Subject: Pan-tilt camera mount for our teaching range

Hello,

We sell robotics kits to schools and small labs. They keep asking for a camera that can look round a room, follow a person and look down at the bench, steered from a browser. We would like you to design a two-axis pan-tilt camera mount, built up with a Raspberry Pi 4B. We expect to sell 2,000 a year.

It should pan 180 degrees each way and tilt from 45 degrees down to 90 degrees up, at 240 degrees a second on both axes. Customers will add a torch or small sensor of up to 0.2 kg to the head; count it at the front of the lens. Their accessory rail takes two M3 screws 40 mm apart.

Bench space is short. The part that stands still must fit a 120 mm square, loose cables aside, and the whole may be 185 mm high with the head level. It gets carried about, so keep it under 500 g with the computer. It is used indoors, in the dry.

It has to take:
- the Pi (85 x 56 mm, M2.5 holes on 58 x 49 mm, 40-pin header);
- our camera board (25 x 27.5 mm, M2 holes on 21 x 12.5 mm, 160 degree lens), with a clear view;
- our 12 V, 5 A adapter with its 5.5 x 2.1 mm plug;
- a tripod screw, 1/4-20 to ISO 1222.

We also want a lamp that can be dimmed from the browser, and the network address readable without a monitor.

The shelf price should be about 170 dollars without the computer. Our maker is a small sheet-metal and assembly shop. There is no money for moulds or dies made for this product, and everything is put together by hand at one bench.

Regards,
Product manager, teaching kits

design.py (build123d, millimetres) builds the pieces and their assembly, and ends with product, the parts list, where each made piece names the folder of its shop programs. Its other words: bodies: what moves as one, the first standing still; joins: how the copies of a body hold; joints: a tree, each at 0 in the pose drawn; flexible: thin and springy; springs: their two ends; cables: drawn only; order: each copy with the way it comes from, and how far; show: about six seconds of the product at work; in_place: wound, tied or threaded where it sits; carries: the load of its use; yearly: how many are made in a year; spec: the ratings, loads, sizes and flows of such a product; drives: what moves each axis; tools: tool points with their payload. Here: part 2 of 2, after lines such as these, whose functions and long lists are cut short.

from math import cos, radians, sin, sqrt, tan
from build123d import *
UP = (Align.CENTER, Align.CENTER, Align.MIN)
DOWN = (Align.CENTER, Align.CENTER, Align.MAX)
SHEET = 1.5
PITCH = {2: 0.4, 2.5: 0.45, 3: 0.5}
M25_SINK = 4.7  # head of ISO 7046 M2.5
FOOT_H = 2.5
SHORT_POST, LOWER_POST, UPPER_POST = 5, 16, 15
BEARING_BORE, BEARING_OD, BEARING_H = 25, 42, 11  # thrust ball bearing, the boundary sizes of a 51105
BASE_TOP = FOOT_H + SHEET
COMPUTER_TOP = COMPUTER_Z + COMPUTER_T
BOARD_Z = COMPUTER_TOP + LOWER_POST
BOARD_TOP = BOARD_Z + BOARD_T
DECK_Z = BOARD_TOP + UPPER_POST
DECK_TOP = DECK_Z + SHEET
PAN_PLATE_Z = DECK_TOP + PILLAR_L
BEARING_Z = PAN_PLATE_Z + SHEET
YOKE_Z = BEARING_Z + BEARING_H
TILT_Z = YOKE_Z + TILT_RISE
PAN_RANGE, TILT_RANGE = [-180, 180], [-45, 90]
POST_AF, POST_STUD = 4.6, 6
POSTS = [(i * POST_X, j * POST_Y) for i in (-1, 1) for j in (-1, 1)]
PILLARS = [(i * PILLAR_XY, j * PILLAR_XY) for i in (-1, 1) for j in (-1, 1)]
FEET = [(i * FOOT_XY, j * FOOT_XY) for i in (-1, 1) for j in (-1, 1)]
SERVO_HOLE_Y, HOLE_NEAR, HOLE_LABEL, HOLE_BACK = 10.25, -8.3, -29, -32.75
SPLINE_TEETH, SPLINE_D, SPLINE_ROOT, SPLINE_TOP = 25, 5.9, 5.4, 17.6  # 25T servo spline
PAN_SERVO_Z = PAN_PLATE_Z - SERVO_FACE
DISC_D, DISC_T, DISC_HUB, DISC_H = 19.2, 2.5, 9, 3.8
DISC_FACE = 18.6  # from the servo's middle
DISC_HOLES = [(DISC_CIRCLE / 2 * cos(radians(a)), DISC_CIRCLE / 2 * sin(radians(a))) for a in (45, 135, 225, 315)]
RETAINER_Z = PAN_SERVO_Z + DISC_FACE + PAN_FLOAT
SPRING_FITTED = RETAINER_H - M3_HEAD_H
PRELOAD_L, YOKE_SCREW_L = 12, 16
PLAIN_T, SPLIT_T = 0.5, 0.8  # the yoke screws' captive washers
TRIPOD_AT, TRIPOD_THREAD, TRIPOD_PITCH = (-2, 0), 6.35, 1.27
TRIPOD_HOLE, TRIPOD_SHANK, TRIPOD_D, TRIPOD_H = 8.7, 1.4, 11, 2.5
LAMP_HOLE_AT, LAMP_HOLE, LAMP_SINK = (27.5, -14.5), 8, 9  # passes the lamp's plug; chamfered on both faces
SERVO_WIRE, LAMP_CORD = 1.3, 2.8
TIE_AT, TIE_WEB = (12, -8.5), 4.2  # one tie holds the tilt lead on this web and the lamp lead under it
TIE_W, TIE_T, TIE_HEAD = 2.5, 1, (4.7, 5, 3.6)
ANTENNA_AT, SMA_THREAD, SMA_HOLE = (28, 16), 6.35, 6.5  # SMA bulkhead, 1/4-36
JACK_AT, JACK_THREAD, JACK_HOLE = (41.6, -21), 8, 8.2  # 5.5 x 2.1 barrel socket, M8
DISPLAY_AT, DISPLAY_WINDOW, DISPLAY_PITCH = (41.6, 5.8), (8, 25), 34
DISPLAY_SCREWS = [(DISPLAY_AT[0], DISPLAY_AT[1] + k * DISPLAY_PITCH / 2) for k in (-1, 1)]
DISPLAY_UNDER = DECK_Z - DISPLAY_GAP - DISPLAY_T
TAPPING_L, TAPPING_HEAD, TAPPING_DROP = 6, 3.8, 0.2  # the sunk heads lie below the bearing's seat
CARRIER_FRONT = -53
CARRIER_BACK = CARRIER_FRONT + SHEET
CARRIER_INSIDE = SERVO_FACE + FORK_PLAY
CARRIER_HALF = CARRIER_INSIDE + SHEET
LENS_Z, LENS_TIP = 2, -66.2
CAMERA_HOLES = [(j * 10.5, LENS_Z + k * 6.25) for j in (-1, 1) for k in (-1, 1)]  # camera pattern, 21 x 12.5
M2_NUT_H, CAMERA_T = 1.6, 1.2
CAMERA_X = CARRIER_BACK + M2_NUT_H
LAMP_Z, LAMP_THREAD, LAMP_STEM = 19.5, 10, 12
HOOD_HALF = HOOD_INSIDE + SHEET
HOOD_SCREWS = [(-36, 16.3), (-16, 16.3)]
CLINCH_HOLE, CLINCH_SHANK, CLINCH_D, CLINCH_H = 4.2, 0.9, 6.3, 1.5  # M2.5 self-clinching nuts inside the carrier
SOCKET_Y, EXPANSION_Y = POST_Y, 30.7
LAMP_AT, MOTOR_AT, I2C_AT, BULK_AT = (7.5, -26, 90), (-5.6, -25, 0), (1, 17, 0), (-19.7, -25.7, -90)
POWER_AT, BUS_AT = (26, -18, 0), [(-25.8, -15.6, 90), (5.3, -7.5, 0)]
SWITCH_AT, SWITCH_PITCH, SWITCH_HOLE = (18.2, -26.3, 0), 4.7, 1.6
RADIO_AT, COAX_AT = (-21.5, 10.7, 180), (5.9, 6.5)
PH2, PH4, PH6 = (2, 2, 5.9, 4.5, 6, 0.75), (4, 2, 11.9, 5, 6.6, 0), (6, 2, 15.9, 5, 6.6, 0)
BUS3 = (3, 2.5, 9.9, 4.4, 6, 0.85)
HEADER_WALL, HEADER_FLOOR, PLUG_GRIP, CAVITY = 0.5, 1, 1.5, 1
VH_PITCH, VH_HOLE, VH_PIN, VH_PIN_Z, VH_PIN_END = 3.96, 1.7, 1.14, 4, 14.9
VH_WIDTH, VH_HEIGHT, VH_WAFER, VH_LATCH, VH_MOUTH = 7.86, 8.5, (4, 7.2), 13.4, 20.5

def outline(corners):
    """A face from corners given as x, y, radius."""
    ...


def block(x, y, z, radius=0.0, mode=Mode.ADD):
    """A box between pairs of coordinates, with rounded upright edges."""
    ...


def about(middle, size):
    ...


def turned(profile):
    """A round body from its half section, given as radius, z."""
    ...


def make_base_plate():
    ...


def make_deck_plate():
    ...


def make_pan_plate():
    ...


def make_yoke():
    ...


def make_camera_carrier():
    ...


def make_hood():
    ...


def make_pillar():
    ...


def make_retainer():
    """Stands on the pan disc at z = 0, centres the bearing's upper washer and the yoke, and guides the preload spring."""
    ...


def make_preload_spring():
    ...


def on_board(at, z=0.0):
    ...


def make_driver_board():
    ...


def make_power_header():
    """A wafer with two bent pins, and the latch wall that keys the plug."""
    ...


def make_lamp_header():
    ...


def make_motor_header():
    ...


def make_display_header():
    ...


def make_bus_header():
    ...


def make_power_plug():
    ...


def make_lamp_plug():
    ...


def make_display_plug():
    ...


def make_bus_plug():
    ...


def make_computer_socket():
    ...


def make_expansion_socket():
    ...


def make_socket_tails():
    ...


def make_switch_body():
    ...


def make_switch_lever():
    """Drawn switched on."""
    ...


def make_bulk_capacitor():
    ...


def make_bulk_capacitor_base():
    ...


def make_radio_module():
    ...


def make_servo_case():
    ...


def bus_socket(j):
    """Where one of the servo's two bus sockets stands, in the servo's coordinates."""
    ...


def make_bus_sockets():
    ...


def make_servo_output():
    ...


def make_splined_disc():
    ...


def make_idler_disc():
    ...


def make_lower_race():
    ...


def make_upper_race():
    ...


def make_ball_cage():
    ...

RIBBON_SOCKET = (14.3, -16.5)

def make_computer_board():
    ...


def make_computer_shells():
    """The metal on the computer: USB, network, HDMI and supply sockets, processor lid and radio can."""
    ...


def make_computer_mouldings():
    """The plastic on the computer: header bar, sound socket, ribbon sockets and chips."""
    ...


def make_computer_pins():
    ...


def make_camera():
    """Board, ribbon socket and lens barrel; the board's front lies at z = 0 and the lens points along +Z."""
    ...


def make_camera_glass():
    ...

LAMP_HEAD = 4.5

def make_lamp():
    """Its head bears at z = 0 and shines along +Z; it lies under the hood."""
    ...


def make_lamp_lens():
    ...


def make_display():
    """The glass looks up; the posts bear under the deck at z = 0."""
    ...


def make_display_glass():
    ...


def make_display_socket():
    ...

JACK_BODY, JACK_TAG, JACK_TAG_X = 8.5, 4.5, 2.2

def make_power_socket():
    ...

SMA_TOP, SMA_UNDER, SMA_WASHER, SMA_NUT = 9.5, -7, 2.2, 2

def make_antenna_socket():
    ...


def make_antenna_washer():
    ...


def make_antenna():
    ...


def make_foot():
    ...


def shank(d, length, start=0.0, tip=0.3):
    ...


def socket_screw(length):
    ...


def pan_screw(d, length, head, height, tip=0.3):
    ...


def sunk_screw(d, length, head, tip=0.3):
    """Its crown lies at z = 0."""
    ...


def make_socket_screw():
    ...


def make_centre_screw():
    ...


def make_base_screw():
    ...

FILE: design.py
def make_camera_screw():
    return pan_screw(2, 8, 4, 1.6)


def make_servo_screw():
    return pan_screw(2, TAPPING_L, TAPPING_HEAD, 1.66, 1.6)


def make_sunk_servo_screw():
    return sunk_screw(2, TAPPING_L, TAPPING_HEAD, 1.6)


def make_cover_screw():
    return sunk_screw(2.5, 5, M25_SINK)


def make_preload_screw():
    return socket_screw(PRELOAD_L)


def make_yoke_screw():
    """A cap screw with its two captive washers; the plain one bears at z = 0."""
    with BuildPart() as screw:
        Cylinder(6 / 2, PLAIN_T, align=UP)
        with Locations((0, 0, PLAIN_T)):
            Cylinder(6.2 / 2, SPLIT_T, align=UP)
            with Locations((2.4, 0, 0)):
                Box(1.7, 0.3, SPLIT_T, align=UP, mode=Mode.SUBTRACT)
        with Locations((0, 0, PLAIN_T + SPLIT_T)):
            add(socket_screw(YOKE_SCREW_L))
    return screw.part


def make_cable_tie():
    """Drawn tight round the deck's web and both leads, with its tail cut off; the deck's underside lies at z = 0."""
    half, cord = TIE_WEB / 2, LAMP_CORD / 2
    inside = outline([(-half, SHEET + SERVO_WIRE, 0.6), (-half, 0, 0), (-cord, -LAMP_CORD, 1), (cord, -LAMP_CORD, 1), (half, 0, 0), (half, SHEET + SERVO_WIRE, 0.6)])
    with BuildPart() as tie:
        with BuildSketch(Plane.YZ):
            add(offset(inside, TIE_T, mode=Mode.PRIVATE))
            add(inside, mode=Mode.SUBTRACT)
        extrude(amount=TIE_W / 2, both=True)
        block(about(0, TIE_HEAD[0]), about(0, TIE_HEAD[1]), (-LAMP_CORD, -LAMP_CORD - TIE_HEAD[2]), 1)
    return tie.part


def hexagon(across, height):
    """A hexagon with turned ends, standing on z = 0."""
    corner, ease = 0.58 * across, 0.07 * across
    turned([(0, 0), (corner - ease, 0), (corner, ease / 2), (corner, height - ease / 2), (corner - ease, height), (0, height)])
    with BuildSketch() as flats:
        RegularPolygon(across / 2, 6, major_radius=False)
    extrude(flats.sketch, amount=height, mode=Mode.INTERSECT)


def nut(d, across, height):
    with BuildPart() as part:
        hexagon(across, height)
        Hole(d / 2)
    return part.part


def make_m2_nut():
    return nut(2, 4, M2_NUT_H)


def clinch(d, body, height, hole, depth):
    """A self-clinching nut; its shank goes into the sheet below z = 0."""
    with BuildPart() as part:
        Cylinder(body / 2, height, align=UP)
        Cylinder(hole / 2, depth, align=DOWN)
        Hole(d / 2)
    return part.part


def make_clinch_nut():
    return clinch(2.5, CLINCH_D, CLINCH_H, CLINCH_HOLE, CLINCH_SHANK)


def make_tripod_nut():
    return clinch(TRIPOD_THREAD, TRIPOD_D, TRIPOD_H, TRIPOD_HOLE, TRIPOD_SHANK)


def make_lamp_nut():
    return nut(LAMP_THREAD, 14, 3)


def make_socket_nut():
    return nut(JACK_THREAD, 10, 2)


def make_antenna_nut():
    return nut(SMA_THREAD, 7.9, SMA_NUT)


POST_THREAD, SHORT_THREAD = 7, 3.5


def make_short_post():
    with BuildPart() as post:
        hexagon(POST_AF, SHORT_POST)
        Cylinder(2.5 / 2, SHORT_POST + POST_STUD, align=UP)
        Cylinder(2.5 / 2, SHORT_THREAD, align=UP, mode=Mode.SUBTRACT)
    return post.part


def make_lower_post():
    with BuildPart() as post:
        hexagon(POST_AF, LOWER_POST)
        with Locations((0, 0, 0), (0, 0, LOWER_POST - POST_THREAD)):
            Cylinder(2.5 / 2, POST_THREAD, align=UP, mode=Mode.SUBTRACT)
    return post.part


def make_upper_post():
    with BuildPart() as post:
        hexagon(POST_AF, UPPER_POST)
        shank(2.5, POST_STUD)
        with Locations((0, 0, UPPER_POST)):
            Hole(2.5 / 2, POST_THREAD)
    return post.part


# ---------------------------------------------------------------- assembly

FLIP = Rot(180, 0, 0)
PAN_SERVO = Pos(0, 0, PAN_SERVO_Z)
HEAD = Pos(0, 0, TILT_Z)
TILT_SERVO = HEAD * Rot(90, 0, 0)
COMPUTER = Pos(0, 0, COMPUTER_TOP)
DISPLAY = Pos(*DISPLAY_AT, DECK_Z)
DISPLAY_SOCKET = Pos(DISPLAY_AT[0] - 5, DISPLAY_AT[1], DISPLAY_UNDER - PH4[3] / 2) * Rot(0, 90, 0) * Rot(0, 0, -90)
TILT_SCREWS = [(k, x, j * SERVO_HOLE_Y) for k, far in ((-1, HOLE_LABEL), (1, HOLE_BACK)) for x, j in ((HOLE_NEAR, 1), (far, 1), (far, -1))]


def forward(x, y, z):
    """A place in the head whose Z points the way of the lens."""
    return HEAD * Location(Plane((x, y, z), x_dir=(0, -1, 0), z_dir=(-1, 0, 0)))


def sideways(k, x, half, z):
    """A place on one side of the head whose Z points outwards."""
    return HEAD * Location((x, k * half, z), (-90 * k, 0, 0))


if __name__ == "__main__":
    pillar, foot, m2_nut, m2_screw = make_pillar(), make_foot(), make_m2_nut(), make_camera_screw()
    m3_screw, servo_screw, sunk_servo_screw = make_socket_screw(), make_servo_screw(), make_sunk_servo_screw()
    base_screw, clinch_nut, cover_screw, yoke_screw = make_base_screw(), make_clinch_nut(), make_cover_screw(), make_yoke_screw()
    short_post, lower_post, upper_post = make_short_post(), make_lower_post(), make_upper_post()
    case, output, sockets, disc = make_servo_case(), make_servo_output(), make_bus_sockets(), make_splined_disc()
    bus_header, bus_plug, display_plug, tails = make_bus_header(), make_bus_plug(), make_display_plug(), make_socket_tails()
    servos = (PAN_SERVO, TILT_SERVO)

    assembly = Compound(children=[
        Pos(0, 0, FOOT_H) * make_base_plate(),  # Base plate-1
        Pos(*TRIPOD_AT, BASE_TOP) * make_tripod_nut(),  # Tripod nut-1
        *[Pos(x, y, 0) * foot for x, y in FEET],  # Foot
        *[Pos(x, y, FOOT_H) * FLIP * base_screw for x, y in POSTS],  # Base screw
        *[Pos(x, y, BASE_TOP) * short_post for x, y in POSTS],  # Short post
        COMPUTER * make_computer_board(),  # Computer board-1
        COMPUTER * make_computer_shells(),  # Computer shells-1
        COMPUTER * make_computer_mouldings(),  # Computer mouldings-1
        COMPUTER * make_computer_pins(),  # Computer pins-1
        *[Pos(x, y, COMPUTER_TOP) * lower_post for x, y in POSTS],  # Lower post
        Pos(0, 0, BOARD_Z) * make_driver_board(),  # Driver board-1
        Pos(0, SOCKET_Y, BOARD_Z) * make_computer_socket(),  # Computer socket-1
        Pos(0, SOCKET_Y, BOARD_Z) * tails,  # Computer socket tails-1
        Pos(0, EXPANSION_Y, BOARD_Z) * make_expansion_socket(),  # Expansion socket-1
        Pos(0, EXPANSION_Y, BOARD_Z) * tails,  # Expansion socket tails-1
        on_board(RADIO_AT) * make_radio_module(),  # Radio module-1
        on_board(BULK_AT) * make_bulk_capacitor(),  # Bulk capacitor-1
        on_board(BULK_AT) * make_bulk_capacitor_base(),  # Bulk capacitor base-1
        on_board(SWITCH_AT) * make_switch_body(),  # Power switch-1
        on_board(SWITCH_AT) * make_switch_lever(),  # Switch lever-1
        on_board(POWER_AT) * make_power_header(),  # Power header-1
        on_board(LAMP_AT) * make_lamp_header(),  # Lamp header-1
        on_board(MOTOR_AT) * make_motor_header(),  # Motor header-1
        on_board(I2C_AT) * make_display_header(),  # Display header-1
        *[on_board(at) * bus_header for at in BUS_AT],  # Bus header
        on_board(POWER_AT) * make_power_plug(),  # Power plug-1
        on_board(LAMP_AT) * make_lamp_plug(),  # Lamp plug-1
        *[place * display_plug for place in (on_board(I2C_AT), DISPLAY_SOCKET)],  # Display plug
        *[place * bus_plug for place in (on_board(BUS_AT[0]), PAN_SERVO * bus_socket(1), on_board(BUS_AT[1]), TILT_SERVO * bus_socket(-1))],  # Bus plug
        *[Pos(x, y, BOARD_TOP) * upper_post for x, y in POSTS],  # Upper post
        Pos(0, 0, DECK_Z) * make_deck_plate(),  # Deck plate-1
        *[Pos(x, y, DECK_TOP) * cover_screw for x, y in POSTS],  # Deck screw
        Pos(*TIE_AT, DECK_Z) * make_cable_tie(),  # Cable tie-1
        Pos(*JACK_AT, DECK_TOP) * make_power_socket(),  # Power socket-1
        Pos(*JACK_AT, DECK_Z) * FLIP * make_socket_nut(),  # Power socket nut-1
        Pos(*ANTENNA_AT, DECK_Z) * make_antenna_socket(),  # Antenna socket-1
        Pos(*ANTENNA_AT, DECK_TOP) * make_antenna_washer(),  # Antenna washer-1
        Pos(*ANTENNA_AT, DECK_TOP + SMA_WASHER) * make_antenna_nut(),  # Antenna nut-1
        Pos(*ANTENNA_AT, DECK_TOP + SMA_WASHER + SMA_NUT) * make_antenna(),  # Antenna-1
        DISPLAY * make_display(),  # Display-1
        DISPLAY * make_display_glass(),  # Display glass-1
        DISPLAY_SOCKET * make_display_socket(),  # Display socket-1
        *[Pos(x, y, DECK_TOP) * m2_screw for x, y in DISPLAY_SCREWS],  # Display screw
        *[Pos(x, y, DISPLAY_UNDER) * FLIP * m2_nut for x, y in DISPLAY_SCREWS],  # Display nut
        *[Pos(x, y, DECK_TOP) * pillar for x, y in PILLARS],  # Pillar
        *[Pos(x, y, DECK_Z) * FLIP * m3_screw for x, y in PILLARS],  # Pillar screw
        *[Pos(x, y, BEARING_Z) * m3_screw for x, y in PILLARS],  # Pillar screw
        Pos(0, 0, PAN_PLATE_Z) * make_pan_plate(),  # Pan plate-1
        *[place * case for place in servos],  # Servo case
        *[place * output for place in servos],  # Servo output
        *[place * sockets for place in servos],  # Bus sockets
        *[place * disc for place in (Pos(0, 0, RETAINER_Z), TILT_SERVO * Pos(0, 0, DISC_FACE))],  # Splined disc
        TILT_SERVO * Pos(0, 0, DISC_FACE) * make_centre_screw(),  # Centre screw-1
        *[Pos(HOLE_LABEL, j * SERVO_HOLE_Y, BEARING_Z) * servo_screw for j in (-1, 1)],  # Servo screw
        *[Pos(HOLE_NEAR, j * SERVO_HOLE_Y, BEARING_Z - TAPPING_DROP) * sunk_servo_screw for j in (-1, 1)],  # Sunk servo screw
        Pos(0, 0, BEARING_Z) * make_lower_race(),  # Lower race-1
        Pos(0, 0, BEARING_Z + BEARING_H / 2) * make_ball_cage(),  # Ball cage-1
        Pos(0, 0, YOKE_Z) * FLIP * make_upper_race(),  # Upper race-1
        Pos(0, 0, RETAINER_Z) * make_retainer(),  # Retainer-1
        Pos(0, 0, RETAINER_Z) * make_preload_spring(),  # Preload spring-1
        Pos(0, 0, RETAINER_Z + SPRING_FITTED) * make_preload_screw(),  # Preload screw-1
        Pos(0, 0, YOKE_Z) * make_yoke(),  # Yoke-1
        *[Pos(x, y, YOKE_Z + SHEET) * yoke_screw for x, y in DISC_HOLES],  # Yoke screw
        sideways(1, 0, DISC_FACE, 0) * make_idler_disc(),  # Idler disc-1
        *[sideways(k, x, DISC_FACE + SHEET, z) * m3_screw for k in (-1, 1) for x, z in DISC_HOLES],  # Disc screw
        HEAD * make_camera_carrier(),  # Camera carrier-1
        *[sideways(k, x, CARRIER_INSIDE, z) * FLIP * clinch_nut for k in (-1, 1) for x, z in HOOD_SCREWS],  # Clinch nut
        *[sideways(k, x, CARRIER_HALF, z) * servo_screw for k, x, z in TILT_SCREWS],  # Servo screw
        forward(CAMERA_X, 0, LENS_Z) * make_camera(),  # Camera-1
        forward(LENS_TIP + 1.2, 0, LENS_Z) * make_camera_glass(),  # Camera glass-1
        *[forward(CARRIER_FRONT, y, z) * m2_screw for y, z in CAMERA_HOLES],  # Camera screw
        *[forward(x, y, z) * m2_nut for x in (CAMERA_X, CAMERA_X + CAMERA_T + M2_NUT_H) for y, z in CAMERA_HOLES],  # Camera nut
        forward(CARRIER_FRONT, 0, LAMP_Z) * make_lamp(),  # Lamp-1
        forward(CARRIER_FRONT - LAMP_HEAD, 0, LAMP_Z) * make_lamp_lens(),  # Lamp lens-1
        forward(CARRIER_BACK, 0, LAMP_Z) * FLIP * make_lamp_nut(),  # Lamp nut-1
        HEAD * make_hood(),  # Hood-1
        *[sideways(k, x, HOOD_HALF, z) * cover_screw for k in (-1, 1) for x, z in HOOD_SCREWS],  # Hood screw
    ])


# ---------------------------------------------------------------- leads

def loom(d, finishes, first, last, stations):
    """Wires side by side. A station is a body, the loom's middle there, and the step from wire to wire; first and last are the ways at the ends."""
    cables = []
    for k, finish in enumerate(finishes):
        points = [Vector(middle) + Vector(step) * (k - (len(finishes) - 1) / 2) for _, middle, step in stations]
        inner = [((b - a) / (b - a).length ** 2 + (c - b) / (c - b).length ** 2).normalized() for a, b, c in zip(points, points[1:], points[2:])]
        ways = [Vector(first), *inner, Vector(last)]
        cables.append({"d": d, "finish": finish, "through": [[s[0], list(p), list(w)] for s, p, w in zip(stations, points, ways)]})
    return cables


def mouth(place, kind):
    """Where the wires end in a plug."""
    return (place * Pos(0, 0, kind[4] + PLUG_GRIP - CAVITY)).position


def copies(name, first, last=None):
    return [f"{name}-{k}" for k in (range(first, last + 1) if last else range(1, first + 1))]


def look(pan, tilt, seconds):
    return {"move": {"pan": pan, "tilt": tilt, "cage": pan / 2}, "seconds": seconds}


def thread(male, d, z0, z1, pitch=None):
    return {"male": male, "d": d, "pitch": pitch or PITCH[d], "from": [0, 0, z0], "to": [0, 0, z1]}


ONE = (0, 0, 0)
BLACK_WIRE = "black rubber"
# The loops behind the column hang free; each of their points is given on the nearest link
# Black joins the barrel socket's sleeve to pin 1 of the inlet (ground), red its centre pin to pin 2 (12 V)
POWER_LEAD = loom(2, [BLACK_WIRE, "red plastic"], (0, 0.7, -0.7), (0, -1, 0), [("base", middle, step) for middle, step in [
    ((*JACK_AT, DECK_TOP - JACK_BODY - JACK_TAG), (2 * JACK_TAG_X, 0, 0)), ((42, -14.6, 29.1), (3.6, 0, 0)), ((46, -6, 30), (2.2, 0, 0.6)),
    ((47.5, 3, 31.5), (2, 0.5, 0.6)), ((42, 10.5, 33.6), (0.9, 1.9, 0)), ((33, 11, 34.2), (-1, 1.9, 0)), ((27.3, 6.3, 33), (-3.2, 1, 0)),
    ((on_board(POWER_AT) * Pos(0, VH_MOUTH - CAVITY, VH_PIN_Z)).position, (-VH_PITCH, 0, 0))]])
# The servo leads are wired pin for pin: 1 ground, 2 12 V, 3 data.
# Each servo has a lead of its own, with a spare loop under the deck that lets the deck be lifted 30 with all plugs in
PAN_LEAD = loom(SERVO_WIRE, [BLACK_WIRE, "red plastic", "white plastic"], (0, 0, 1), (0, 0, 1), [("base", middle, step) for middle, step in [
    (mouth(on_board(BUS_AT[0]), BUS3), (0, 2.5, 0)), ((-25.6, -10.6, 40.6), (-0.8, 0.6, -0.9)), ((-25, -0.6, 40), (-0.9, 0.2, -0.9)),
    ((-23.2, 9.8, 36.8), (0, 0, -1.6)), ((-15, 15.4, 36), (0, 0, -1.3)), ((-5.5, 12.6, 35.2), (0.2, 0, -1.4)), ((-5, 4.3, 34), (0.3, -0.4, -1.3)),
    ((-11.6, 0.7, 37), (-0.2, -1.5, -0.6)), ((-13.7, 2.2, 40.6), (-0.6, -0.9, 1.2)), (mouth(PAN_SERVO * bus_socket(1), BUS3), (0, -2.5, 0))]])
# From the tie on, the tilt and lamp leads hang in free loops that take the whole pan and tilt; nothing slides at the deck
TILT_LEAD = loom(SERVO_WIRE, [BLACK_WIRE] * 3, (0, 0, 1), (0, -1, 0), [
    ("base", mouth(on_board(BUS_AT[1]), BUS3), (2.5, 0, 0)), ("base", (6.9, -2.4, 40.9), (1.6, 0, -0.2)), ("base", (8.7, 5, 40.8), (1.1, 0.2, -1)),
    ("base", (2.4, 11, 37), (0, 0.4, -1.5)), ("base", (-2, 7.2, 34), (0.2, 0, -1.4)), ("base", (-4, -0.2, 32.6), (0.8, -0.4, -1)),
    ("base", (-9.2, -4.3, 33), (0.4, -1.1, -0.6)), ("base", (-13.8, -6.2, 39.6), (0, -1.3, 0)), ("base", (-8.3, -7.6, 46.2), (0, -1.3, 0)),
    ("base", (0, -8.2, 45.8), (0, -1.4, 0)), ("base", (*TIE_AT, DECK_TOP + SERVO_WIRE / 2), (0, -SERVO_WIRE, 0)), ("base", (18, -8, 45.4), (0, -1.3, 0)),
    ("base", (30, -4, 47.4), (0, -1.2, -0.6)), ("base", (49, -1, 47), (-0.2, -1.3, -0.3)),
    ("base", (59, -1, 38.5), (-0.9, -0.8, -0.6)), ("base", (65, 6.5, 33.5), (-1.3, 0, -0.3)), ("base", (63.5, 14.5, 41), (-1.4, 0, -0.3)),
    ("base", (55, 13, 60), (-1.2, -0.4, -0.6)), ("base", (43.5, 10, 81), (-0.6, -1, -0.6)), ("yoke", (19, 10, 96), (-0.4, -0.4, -1.3)),
    ("yoke", (10, 11, 98.8), (-0.5, -0.3, -1.3)), ("yoke", (-2, 12, 105.5), (-1, 0, -1)), ("yoke", (-8, 14.5, 113.5), (-1.4, 0, -0.3)),
    ("head", (-10, 21.8, 119.8), (-1.5, -0.3, 0)), ("head", (-12, 22.2, 126.4), (-0.8, -0.7, -2)),
    ("head", mouth(TILT_SERVO * bus_socket(-1), BUS3), (0, 0, -2.5))])
# The lamp lead's loop bows out towards -Y
LAMP_SPLIT, SPLIT_WAY = (-15, -15, 36.5), (-0.8, -0.6, 0)
LAMP_LEAD = loom(LAMP_CORD, [BLACK_WIRE], (1, 0, 0), SPLIT_WAY, [(body, point, ONE) for body, point in [
    ("head", (CARRIER_FRONT + LAMP_STEM, 0, TILT_Z + LAMP_Z)), ("head", (-8, 0, 155)), ("head", (6, -1, 157)), ("head", (13, -4, 157.5)),
    ("yoke", (29, -20, 151)), ("yoke", (40, -38, 132)), ("yoke", (43, -47, 110)), ("base", (40, -43, 82)), ("base", (34.5, -22.5, 56)),
    ("base", (*LAMP_HOLE_AT, DECK_Z)), ("base", (20.5, -9.3, 41)), ("base", (*TIE_AT, DECK_Z - LAMP_CORD / 2)), ("base", (2, -10.3, 41)),
    ("base", (-6.5, -11.7, 38)), ("base", LAMP_SPLIT)]])
LAMP_CORES = loom(1.2, ["red plastic", "white plastic"], SPLIT_WAY, (0, 0, -1), [
    ("base", LAMP_SPLIT, (0, 0, -1.2)), ("base", (-18.5, -21.5, 37.5), (0, 0, -1.2)), ("base", (-13, -26, 40.5), (0, 0, -1.2)),
    ("base", (-4, -26, 41.5), (0, -0.5, -1.2)), ("base", (3, -26, 40.3), (0, -1.4, -0.4)), ("base", mouth(on_board(LAMP_AT), PH2), (0, -2, 0))])
# The display lead is wired pin for pin: 1 3.3 V, 2 ground, 3 SDA, 4 SCL.
DISPLAY_LEAD = loom(1.1, ["#8fc1ea plastic", "white plastic"] * 2, (1, 0, 0), (0, 0, -1), [
    ("base", mouth(DISPLAY_SOCKET, PH4), (0, -2, 0)), ("base", (52, 12.7, 36.3), (0.5, 0, -1.1)), ("base", (45, 20, 35), (0, 0, -1.15)),
    ("base", (29, 19, 36.5), (0, 0, -1.15)), ("base", (20, 19.5, 37.5), (0, -0.5, -1)), ("base", (6.5, 17.3, 40.2), (0.6, -1.1, -0.2)),
    ("base", mouth(on_board(I2C_AT), PH4), (2, 0, 0))])
# The coaxial lead is 100 long; its spare loop lets the deck be lifted with the plug in
COAX = loom(1.1, [BLACK_WIRE], (1, 0, 0), (0, 0, 1), [("base", point, ONE) for point in [
    (on_board(RADIO_AT) * Pos(COAX_AT[0] - 1.3, COAX_AT[1], 3.9)).position, (-15, 15, 31.9), (-5, 21.5, 32.3), (8.5, 21.5, 33.5), (7.5, 12, 34),
    (6, 1.5, 33.5), (14, -1, 34.5), (17.5, 3.5, 36), (19.5, 12, 32.5), (25, 15, 32), (*ANTENNA_AT, DECK_Z + SMA_UNDER)]])
FLAT = (0, 1, 0)
RIBBON = loom(0.9, ["#d8d8dc plastic"] * 15, (0, 0, -1), (0, 0, -1), [
    ("head", (-48, 0, TILT_Z + LENS_Z - 16), FLAT), ("head", (-44.5, 0, 117.8), FLAT), ("head", (-39.8, 0, 122.5), FLAT), ("head", (-38.8, 0, 143), FLAT),
    ("head", (-34, 0, 148.3), FLAT), ("head", (-2, 0, 149.8), FLAT), ("head", (11, 0, 147.9), FLAT), ("yoke", (30, 0, 129.5), (-0.05, 1, -0.05)),
    ("base", (64.5, -2, 77), (0.08, 1, 0.05)), ("base", (74, -3, 66.5), (0.08, 1, 0.08)), ("base", (94, -5, 52), FLAT),
    ("base", (112, -8, 37.5), (-0.15, 0.98, -0.12)), ("base", (122, -10, 18), (-0.25, 0.97, 0)), ("base", (118, -11, 5.5), (-0.12, 0.99, 0.1)),
    ("base", (105, -12, 1.2), FLAT), ("base", (87, -13, 7), (-0.1, 0.98, -0.15)), ("base", (69, -13, 20.5), (-0.05, 0.99, -0.1)),
    ("base", (55, -13, 27.2), FLAT), ("base", (39, -13, 26.7), FLAT), ("base", (30, -13.3, 24.6), FLAT), ("base", (18.5, -16, 22.5), FLAT),
    ("base", (*RIBBON_SOCKET, COMPUTER_TOP + 5.5), FLAT)])

# ---------------------------------------------------------------- product

SHEET_METAL = {"material": "aluminium 5052-H32", "finish": "#303034 anodised aluminium"}
BLACK, CREAM, WHITE = "#2c2c30 plastic", "#e9e2cf plastic", "white plastic"
SERVO = "serial bus servo ST3215, 12 V, 2.94 N m, 1:345, 12-bit magnetic encoder"
BEARING = {"bought": "thrust ball bearing 25 x 42 x 11, 18 balls in a pressed steel cage", "material": "bearing steel 100Cr6"}
PI = "single-board computer Raspberry Pi 4B, 5 V 3 A"
CAMERA = "camera module 5 megapixels, 160 degree lens, 3.3 V"
LAMP = "LED lamp 18 mm, 12 V 1.5 W, M10 stem"
OLED = "OLED display module 0.91 inch, I2C, 3.3 V"
SWITCH = "slide switch SPDT SS-12D10, 12 V 6 A"
TALL_SOCKET = "board socket, 40 ways at 2.54 mm, 13.5 mm high"
LOW_SOCKET = "board socket, 40 ways at 2.54 mm, 8.5 mm high"
CAPACITOR = "electrolytic capacitor 100 uF 25 V, 6.3 x 5.8, surface mount"
DISC = {"material": "aluminium", "finish": "aluminium",
        "threads": [{"male": False, "d": 3, "pitch": PITCH[3], "from": [x, y, 0], "to": [x, y, -DISC_T]} for x, y in DISC_HOLES]}
BRASS = {"material": "brass", "finish": "brass"}
BLACK_STEEL = {"material": "steel", "finish": "blackened steel"}
COVER_SCREW = {"bought": "countersunk screw ISO 7046 M2.5x5, cross recess", **BLACK_STEEL, "threads": [thread(True, 2.5, -1.1, -5)]}

product = {
    "name": "Two-axis",
    "yearly": 2000,
    "pieces": {
        "Base plate": {"folder": "base_plate", **SHEET_METAL},
        "Deck plate": {"folder": "deck_plate", **SHEET_METAL},
        "Pan plate": {"folder": "pan_plate", **SHEET_METAL},
        "Yoke": {"folder": "yoke", **SHEET_METAL},
        "Camera carrier": {"folder": "camera_carrier", **SHEET_METAL},
        "Hood": {"folder": "hood", **SHEET_METAL},
        "Pillar": {"folder": "pillar", "material": "free-cutting steel 11SMnPb30", "finish": "nickel"},
        "Retainer": {"folder": "retainer", "material": "aluminium 6061-T6", "finish": SHEET_METAL["finish"]},
        "Preload spring": {"folder": "preload_spring", "material": "spring steel", "finish": "bright steel"},
        "Driver board": {"folder": "driver_board", "material": "FR4", "finish": "black plastic"},
        "Servo case": {"bought": SERVO, "material": "PA6-GF30", "finish": "#36363c plastic", "grams": 52},
        "Servo output": {"bought": SERVO, **BRASS, "grams": 2.4, "threads": [thread(False, 3, SPLINE_TOP, SPLINE_TOP - 6)]},
        "Bus sockets": {"bought": SERVO, "material": "PA6", "finish": CREAM, "grams": 0.4},
        "Splined disc": {"bought": "servo disc, aluminium, 25T spline, four tapped holes on a 14 mm circle", **DISC},
        "Idler disc": {"bought": "servo idler disc, aluminium, 6 mm bore, four tapped holes on a 14 mm circle", **DISC},
        "Lower race": {**BEARING, "finish": "ground steel", "grams": 19},
        "Ball cage": {**BEARING, "finish": "bright steel", "grams": 17},
        "Upper race": {**BEARING, "finish": "ground steel", "grams": 20},
        "Computer board": {"bought": PI, "material": "FR4", "finish": "#4f9a4a plastic", "grams": 20},
        "Computer shells": {"bought": PI, "material": "steel", "finish": "nickel", "grams": 20},
        "Computer mouldings": {"bought": PI, "material": "PBT-GF30", "finish": BLACK, "grams": 5},
        "Computer pins": {"bought": PI, "material": "brass", "finish": "tin", "grams": 1},
        "Camera": {"bought": CAMERA, "material": "FR4", "finish": BLACK, "grams": 10},
        "Camera glass": {"bought": CAMERA, "material": "glass", "finish": "#7f8496 paint", "grams": 0.15},
        "Lamp": {"bought": LAMP, "material": "aluminium", "finish": "black paint", "grams": 7, "threads": [thread(True, LAMP_THREAD, 0, -LAMP_STEM, 1)]},
        "Lamp lens": {"bought": LAMP, "material": "PC", "finish": "clear", "grams": 0.3},
        "Lamp nut": {"bought": "thin panel nut M10x1, hexagon 14, 3 thick", "material": "brass", "finish": "nickel", "threads": [thread(False, LAMP_THREAD, 0, 3, 1)]},
        "Display": {"bought": OLED, "material": "FR4", "finish": "#c9cbc8 plastic", "grams": 1.6},
        "Display glass": {"bought": OLED, "material": "glass", "finish": "black paint", "grams": 1.1},
        "Display socket": {"bought": OLED, "material": "PA6", "finish": CREAM, "grams": 0.4},
        "Power socket": {"bought": "DC barrel socket, panel 5.5 x 2.1, M8, 12 V 8 A", "material": "PA6", "finish": BLACK, "grams": 2,
                         "threads": [thread(True, JACK_THREAD, 0, -JACK_BODY, 0.75)]},
        "Power socket nut": {"bought": "thin panel nut M8x0.75, hexagon 10, 2 thick", "material": "brass", "finish": "nickel", "threads": [thread(False, JACK_THREAD, 0, 2, 0.75)]},
        "Antenna socket": {"bought": "SMA bulkhead socket 1/4-36 on a coaxial lead", "material": "brass", "finish": "gold", "grams": 3,
                           "threads": [thread(True, SMA_THREAD, 0, SHEET + SMA_TOP, 0.706)]},
        "Antenna washer": {"bought": "SMA lock washer set", "material": "brass", "finish": "gold"},
        "Antenna nut": {"bought": "thin panel nut 1/4-36, hexagon 7.9", "material": "brass", "finish": "gold", "threads": [thread(False, SMA_THREAD, 0, SMA_NUT, 0.706)]},
        "Antenna": {"bought": "stub antenna 2.4 GHz, SMA", "material": "ABS", "finish": BLACK, "grams": 4,
                    "threads": [thread(False, SMA_THREAD, 0, SMA_TOP - SMA_WASHER - SMA_NUT, 0.706)]},
        "Radio module": {"bought": "radio module ESP32-WROOM-32UE, 3.3 V", "material": "steel", "finish": "nickel", "grams": 2.3},
        "Bulk capacitor": {"bought": CAPACITOR, "material": "aluminium", "finish": "aluminium", "grams": 0.25},
        "Bulk capacitor base": {"bought": CAPACITOR, "material": "PBT-GF30", "finish": BLACK, "grams": 0.05},
        "Power switch": {"bought": SWITCH, "material": "steel", "finish": "zinc steel", "grams": 1.4},
        "Switch lever": {"bought": SWITCH, "material": "acetal (POM)", "finish": BLACK, "grams": 0.1},
        "Computer socket": {"bought": TALL_SOCKET, "material": "PBT-GF30", "finish": BLACK, "grams": 4.5},
        "Computer socket tails": {"bought": TALL_SOCKET, "material": "phosphor bronze", "finish": "tin", "grams": 0.8},
        "Expansion socket": {"bought": LOW_SOCKET, "material": "PBT-GF30", "finish": BLACK, "grams": 2.8},
        "Expansion socket tails": {"bought": LOW_SOCKET, "material": "phosphor bronze", "finish": "tin", "grams": 0.6},
        "Power header": {"bought": "VH header, side entry, 2 ways, 3.96 mm, 10 A", "material": "PA6", "finish": WHITE},

        "Lamp header": {"bought": "PH header, 2 ways, 2 mm", "material": "PA6", "finish": CREAM},
        "Motor header": {"bought": "PH header, 6 ways, 2 mm, surface mount", "material": "PA6", "finish": CREAM},
        "Display header": {"bought": "PH header, 4 ways, 2 mm, surface mount", "material": "PA6", "finish": CREAM},
        "Bus header": {"bought": "5267 header, 3 ways, 2.5 mm", "material": "PA6", "finish": WHITE},
        "Power plug": {"bought": "VH plug, 2 ways, 3.96 mm, 10 A", "material": "PA6", "finish": WHITE},
        "Lamp plug": {"bought": "PH plug, 2 ways, 2 mm", "material": "PA6", "finish": WHITE},
        "Display plug": {"bought": "PH plug, 4 ways, 2 mm", "material": "PA6", "finish": WHITE},
        "Bus plug": {"bought": "5264 plug, 3 ways, 2.5 mm", "material": "PA6", "finish": WHITE},
        "Cable tie": {"bought": "cable tie 2.5 x 100, nylon, 80 N", "material": "PA6", "finish": BLACK, "grams": 0.3, "flexible": True},
        "Foot": {"bought": "push-in silicone foot 6.6 x 2.5", "material": "silicone", "finish": WHITE},
        "Short post": {"bought": "male-female hexagon standoff M2.5 x 5 + 6, 4.6 across flats, brass", **BRASS,
                       "threads": [thread(False, 2.5, 0, SHORT_THREAD), thread(True, 2.5, SHORT_POST, SHORT_POST + POST_STUD)]},
        "Lower post": {"bought": "hexagon standoff M2.5 x 16, female-female, 4.6 across flats, brass", **BRASS,
                       "threads": [thread(False, 2.5, 0, POST_THREAD), thread(False, 2.5, LOWER_POST, LOWER_POST - POST_THREAD)]},
        "Upper post": {"bought": "male-female hexagon standoff M2.5 x 15 + 6, 4.6 across flats, brass", **BRASS,
                       "threads": [thread(True, 2.5, 0, -POST_STUD), thread(False, 2.5, UPPER_POST, UPPER_POST - POST_THREAD)]},
        "Base screw": {"bought": "ISO7045 M2.5x4", "finish": "zinc steel"},
        "Deck screw": COVER_SCREW,
        "Hood screw": COVER_SCREW,
        "Clinch nut": {"bought": "CLINCH M2.5", "finish": "zinc steel"},
        "Tripod nut": {"bought": "low self-clinching nut 1/4-20, 11 x 2.5, for 1.5 sheet", **BLACK_STEEL,
                       "threads": [thread(False, TRIPOD_THREAD, -TRIPOD_SHANK, TRIPOD_H, TRIPOD_PITCH)]},
        # The M3 screws take five turns in pillars and discs. All on the discs are set with threadlocker, at 0.6 N m.
        "Yoke screw": {"bought": "socket cap screw M3x16 with captive spring and plain washers", **BLACK_STEEL,
                       "threads": [thread(True, 3, 0, PLAIN_T + SPLIT_T - YOKE_SCREW_L)]},
        "Pillar screw": {"bought": "ISO4762 M3x4", "finish": "blackened steel"},
        "Disc screw": {"bought": "ISO4762 M3x4", "finish": "blackened steel"},
        "Centre screw": {"bought": "ISO4762 M3x5", "finish": "blackened steel"},
        # Threadlocked too, and driven to a depth: its crown ends level with the retainer's shoulder.
        "Preload screw": {"bought": "ISO4762 M3x12", "finish": "blackened steel"},
        "Servo screw": {"bought": "TAPPING 2x6", "finish": "blackened steel"},
        "Sunk servo screw": {"bought": "countersunk tapping screw 2x6, cross recess", **BLACK_STEEL, "threads": [thread(True, 2, -0.9, -TAPPING_L, -0.9)]},
        "Display screw": {"bought": "ISO7045 M2x8", "finish": "blackened steel"},
        "Display nut": {"bought": "ISO4032 M2", "finish": "zinc steel"},
        "Camera screw": {"bought": "ISO7045 M2x8", "material": "PA6", "finish": BLACK},
        "Camera nut": {"bought": "ISO4032 M2", "material": "PA6", "finish": BLACK},
    },
    "bodies": {
        "base": ["Base plate-1"],
        "cage": ["Ball cage-1"],
        "yoke": ["Yoke-1", "Retainer-1", "Upper race-1", "Idler disc-1", *copies("Servo output", 2), *copies("Splined disc", 2), "Centre screw-1",
                 "Preload spring-1", "Preload screw-1", *copies("Yoke screw", 4), *copies("Disc screw", 8)],
        "head": ["Servo case-2", "Camera carrier-1", "Hood-1", "Camera-1", "Camera glass-1", "Lamp-1", "Lamp lens-1", "Lamp nut-1", "Bus plug-4",
                 "Bus sockets-2", *copies("Servo screw", 3, 8), *copies("Camera screw", 4), *copies("Camera nut", 8), *copies("Hood screw", 4),
                 *copies("Clinch nut", 4)],
    },
    "joins": [
        *[[foot, "Base plate-1", "snap"] for foot in copies("Foot", 4)],
        *[[clinched, "Camera carrier-1", "press"] for clinched in copies("Clinch nut", 4)],
        ["Tripod nut-1", "Base plate-1", "press"], ["Cable tie-1", "Deck plate-1", "tie"],
        *[[part, "Driver board-1", "solder"] for part in ("Computer socket-1", "Computer socket tails-1", "Expansion socket-1", "Expansion socket tails-1",
                                                         "Radio module-1", "Bulk capacitor base-1", "Power switch-1", "Power header-1",
                                                         "Lamp header-1", "Motor header-1", "Display header-1", "Bus header-1", "Bus header-2")],
        *[[part, "Computer board-1", "solder"] for part in ("Computer mouldings-1", "Computer pins-1")],
        ["Lamp lens-1", "Lamp-1", "glue"], ["Camera glass-1", "Camera-1", "glue"],
        # A plug is held by its sprung contacts and a detent, and pulls out by hand
        ["Power plug-1", "Power header-1", "press"], ["Lamp plug-1", "Lamp header-1", "press"],
        ["Display plug-1", "Display header-1", "press"], ["Display plug-2", "Display socket-1", "press"],
        ["Bus plug-1", "Bus header-1", "press"], ["Bus plug-2", "Bus sockets-1", "press"],
        ["Bus plug-3", "Bus header-2", "press"], ["Bus plug-4", "Bus sockets-2", "press"],
    ],
    "joints": [
        {"name": "pan", "type": "hinge", "on": "base", "moves": "yoke", "at": [0, 0, YOKE_Z], "axis": [0, 0, 1], "range": PAN_RANGE},
        {"name": "tilt", "type": "hinge", "on": "yoke", "moves": "head", "at": [0, 0, TILT_Z], "axis": [0, 1, 0], "range": TILT_RANGE},
        {"name": "cage", "type": "hinge", "on": "base", "moves": "cage", "at": [0, 0, BEARING_Z], "axis": [0, 0, 1]},
    ],
    "springs": [{"copy": "Preload spring-1", "from": ["yoke", [0, 0, RETAINER_Z]], "to": ["yoke", [0, 0, RETAINER_Z + SPRING_FITTED]]}],
    "drives": [
        {"joint": "pan", "by": ["Servo case-1", "Servo output-1"], "rated": 0.98, "peak": 2.94, "speed": 240, "brake": False},
        {"joint": "tilt", "by": ["Servo case-2", "Servo output-2"], "rated": 0.98, "peak": 2.94, "speed": 240, "brake": False},
    ],
    "tools": [{"on": "Camera-1", "at": [LENS_TIP, 0, TILT_Z + LENS_Z], "payload_kg": 0.2}],
    "carries": [{"on": ["Hood-1"], "newtons": 2}],
    # Rails
    #   12 V, 3.5 A rated and 7.1 A with every load at its peak: barrel socket (8 A), POWER_LEAD, power header J1 (10 A), fuse F1 (8 A),
    #     transistors Q2 (blocks a reversed supply) and Q3 (breaks the load), shunt R1 with its monitor U4, surge clamp D4.
    #     The slide switch SW1 works the transistors' gates and is the only stop: it cuts both servos, the lamp and the converter.
    #   5 V, 3.5 A: step-down converter U2; feeds the computer through the ideal diode Q4 and the 40-pin socket J7,
    #     so that a supply in the computer's own socket reaches nothing on the driver board.
    #   3.3 V, 0.5 A: linear regulator U3, from the converter (D5) or USB-C J9 (D6); feeds the radio module, sensors, bus buffers and display.
    # Loads
    #   Pan servo, 0.9 A rated, also when stalled at its stored torque limit, and 2.7 A at full stall, with its own bridge and encoder: buffers U6 and U7, fuse F2 (3 A), bus header J2 (3 A), PAN_LEAD.
    #   Tilt servo, the same: fuse F3, bus header J3, TILT_LEAD. Neither has a brake.
    #   Lamp, 12 V 1.5 W: channel B of the motor driver U5, lamp header J4, LAMP_CORES in LAMP_LEAD.
    #   Commands: the computer's serial pins on J7, or USB-C J9, reach the radio module U1 through the diodes D3 and D2.
    #     Firmware loads over J9 with no button pressed (Q6, Q7); reset and boot buttons face out at the front edge.
    #     The data lines of both USB-C sockets pass a TVS array ahead of their bridges: U12 at J9, U13 at J10.
    #   Camera: the computer's ribbon socket, RIBBON. Display: I2C header J6, DISPLAY_LEAD. Antenna: radio module U1, COAX.
    "cables": [*POWER_LEAD, *PAN_LEAD, *TILT_LEAD, *LAMP_LEAD, *LAMP_CORES, *DISPLAY_LEAD, *COAX, *RIBBON],
    "order": [
        # Each servo has its torque limit, 0.98 N m, stored in it before it is built in.
        {"group": "pan drive", "steps": [
            {"put": ["Servo case-1", "Servo output-1", "Bus sockets-1"]},
            {"put": ["Splined disc-1"], "from": [0, 0, 1], "travel": 10},
            {"put": ["Pan plate-1"], "from": [0, 0, 1], "travel": 10},
            {"put": [*copies("Servo screw", 2), *copies("Sunk servo screw", 2)], "from": [0, 0, 1], "travel": 12},
            {"put": ["Bus plug-2"], "from": [0, 0, -1], "travel": 12}]},
        {"group": "camera", "steps": [
            {"put": ["Camera carrier-1"]},
            {"put": copies("Clinch nut", 2), "from": [0, 1, 0], "travel": 8},
            {"put": copies("Clinch nut", 3, 4), "from": [0, -1, 0], "travel": 8},
            {"put": ["Lamp-1", "Lamp lens-1"], "from": [-1, 0, 0], "travel": 20},
            {"put": ["Lamp nut-1"], "from": [1, 0, 0], "travel": 50},
            {"put": copies("Camera screw", 4), "from": [-1, 0, 0], "travel": 20},
            {"put": copies("Camera nut", 4), "from": [1, 0, 0], "travel": 50},
            {"put": ["Camera-1", "Camera glass-1"], "from": [1, 0, 0], "travel": 65},
            {"put": copies("Camera nut", 5, 8), "from": [1, 0, 0], "travel": 50}]},
        {"group": "head", "steps": [
            {"put": ["Servo case-2", "Servo output-2", "Bus sockets-2"]},
            {"put": ["@camera"], "path": [[-5, 0, 0], [0, 0, 2], [-30, 0, 0]]},
            {"put": copies("Servo screw", 3, 5), "from": [0, -1, 0], "travel": 12},
            {"put": copies("Servo screw", 6, 8), "from": [0, 1, 0], "travel": 12},
            {"put": ["Splined disc-2"], "from": [0, -1, 0], "travel": 10},
            {"put": ["Idler disc-1"], "from": [0, 1, 0], "travel": 10}]},
        # Everything from the deck up is built aside, so that its leads are threaded and tied while the deck's underside is open.
        {"group": "top", "steps": [
            {"put": ["Deck plate-1"]},
            {"put": ["Power socket-1"], "from": [0, 0, 1], "travel": 20},
            {"put": ["Power socket nut-1"], "from": [0, 0, -1], "travel": 20},
            {"put": ["Antenna socket-1"], "from": [0, 0, -1], "travel": 25},
            {"put": ["Antenna washer-1"], "from": [0, 0, 1], "travel": 20},
            {"put": ["Antenna nut-1"], "from": [0, 0, 1], "travel": 20},
            {"put": ["Display-1", "Display glass-1", "Display socket-1"], "from": [0, 0, -1], "travel": 20},
            {"put": copies("Display screw", 2), "from": [0, 0, 1], "travel": 20},
            {"put": copies("Display nut", 2), "from": [0, 0, -1], "travel": 15},
            {"put": ["Display plug-2"], "from": [1, 0, 0], "travel": 20},
            {"put": copies("Pillar", 4), "from": [0, 0, 1], "travel": 15},
            {"put": copies("Pillar screw", 4), "from": [0, 0, -1], "travel": 15},
            {"put": ["@pan drive"], "from": [0, 0, 1], "travel": 40},
            {"put": copies("Pillar screw", 5, 8), "from": [0, 0, 1], "travel": 12},
            {"put": ["Retainer-1"], "from": [0, 0, 1], "travel": 10},
            {"put": ["Preload spring-1"], "from": [0, 0, 1], "travel": 15},
            {"put": ["Preload screw-1"], "from": [0, 0, 1], "travel": 20},
            {"put": ["Lower race-1", "Ball cage-1", "Upper race-1"], "from": [0, 0, 1], "travel": 15},
            {"put": ["Yoke-1"], "from": [0, 0, 1], "travel": 10},
            {"put": copies("Yoke screw", 4), "from": [0, 0, 1], "travel": 70},
            {"put": ["@head"], "from": [-1, 0, 0], "travel": 40},
            {"put": [*copies("Disc screw", 4), "Centre screw-1"], "from": [0, -1, 0], "travel": 12},
            {"put": [*copies("Disc screw", 5, 8), "Bus plug-4"], "from": [0, 1, 0], "travel": 15},
            {"put": ["Hood-1"], "from": [0, 0, 1], "travel": 50},
            {"put": copies("Hood screw", 2), "from": [0, -1, 0], "travel": 12},
            {"put": copies("Hood screw", 3, 4), "from": [0, 1, 0], "travel": 12},
            {"put": ["Cable tie-1"], "in_place": "tied"}]},
        {"put": ["Base plate-1"]},
        {"put": ["Tripod nut-1"], "from": [0, 0, 1], "travel": 10},
        {"put": copies("Short post", 4), "from": [0, 0, 1], "travel": 15},
        {"put": copies("Base screw", 4), "from": [0, 0, -1], "travel": 10},
        {"put": copies("Foot", 4), "from": [0, 0, -1], "travel": 10},
        {"put": ["Computer board-1", "Computer shells-1", "Computer mouldings-1", "Computer pins-1"], "from": [0, 0, 1], "travel": 20},
        {"put": copies("Lower post", 4), "from": [0, 0, 1], "travel": 25},
        # The ribbon goes into the computer's socket before the driver board covers it.
        {"group": "driver", "steps": [
            {"put": ["Driver board-1"]},
            {"put": ["Radio module-1", "Power header-1", "Lamp header-1", "Motor header-1", "Display header-1", *copies("Bus header", 2)], "from": [0, 0, 1], "travel": 15},
            {"put": ["Bulk capacitor-1", "Bulk capacitor base-1"], "from": [0, 0, 1], "travel": 15},
            {"put": ["Power switch-1", "Switch lever-1"], "from": [0, 0, 1], "travel": 15},
            {"put": ["Computer socket-1", "Computer socket tails-1"], "from": [0, 0, -1], "travel": 15},
            {"put": ["Expansion socket-1", "Expansion socket tails-1"], "from": [0, 0, -1], "travel": 20}]},
        {"put": ["@driver"], "from": [0, 0, 1], "travel": 30},
        {"put": copies("Upper post", 4), "from": [0, 0, 1], "travel": 25},
        # The top is held 30 over its posts while its leads are plugged into the driver board; their spare length then lies under the deck.
        {"put": ["Power plug-1"], "path": [[0, 8, 0], [0, 0, 12]]},
        {"put": ["Lamp plug-1", "Display plug-1", "Bus plug-1", "Bus plug-3"], "from": [0, 0, 1], "travel": 10},
        {"put": ["@top"], "from": [0, 0, 1], "travel": 30},
        {"put": copies("Deck screw", 4), "from": [0, 0, 1], "travel": 45},
        {"put": ["Antenna-1"], "from": [0, 0, 1], "travel": 15},
    ],
    "show": [look(95, 10, 1.1), look(55, -40, 0.8), {"light": True, "seconds": 0.5}, look(20, 75, 1.2), look(-95, 20, 1.3), look(0, 0, 1.1)],
    "spec": {"grams": 447, "volts": 12, "watts": 60, "size": [None, None, 165], "mates": [["Tripod nut-1", "1/4-20"]]},
}
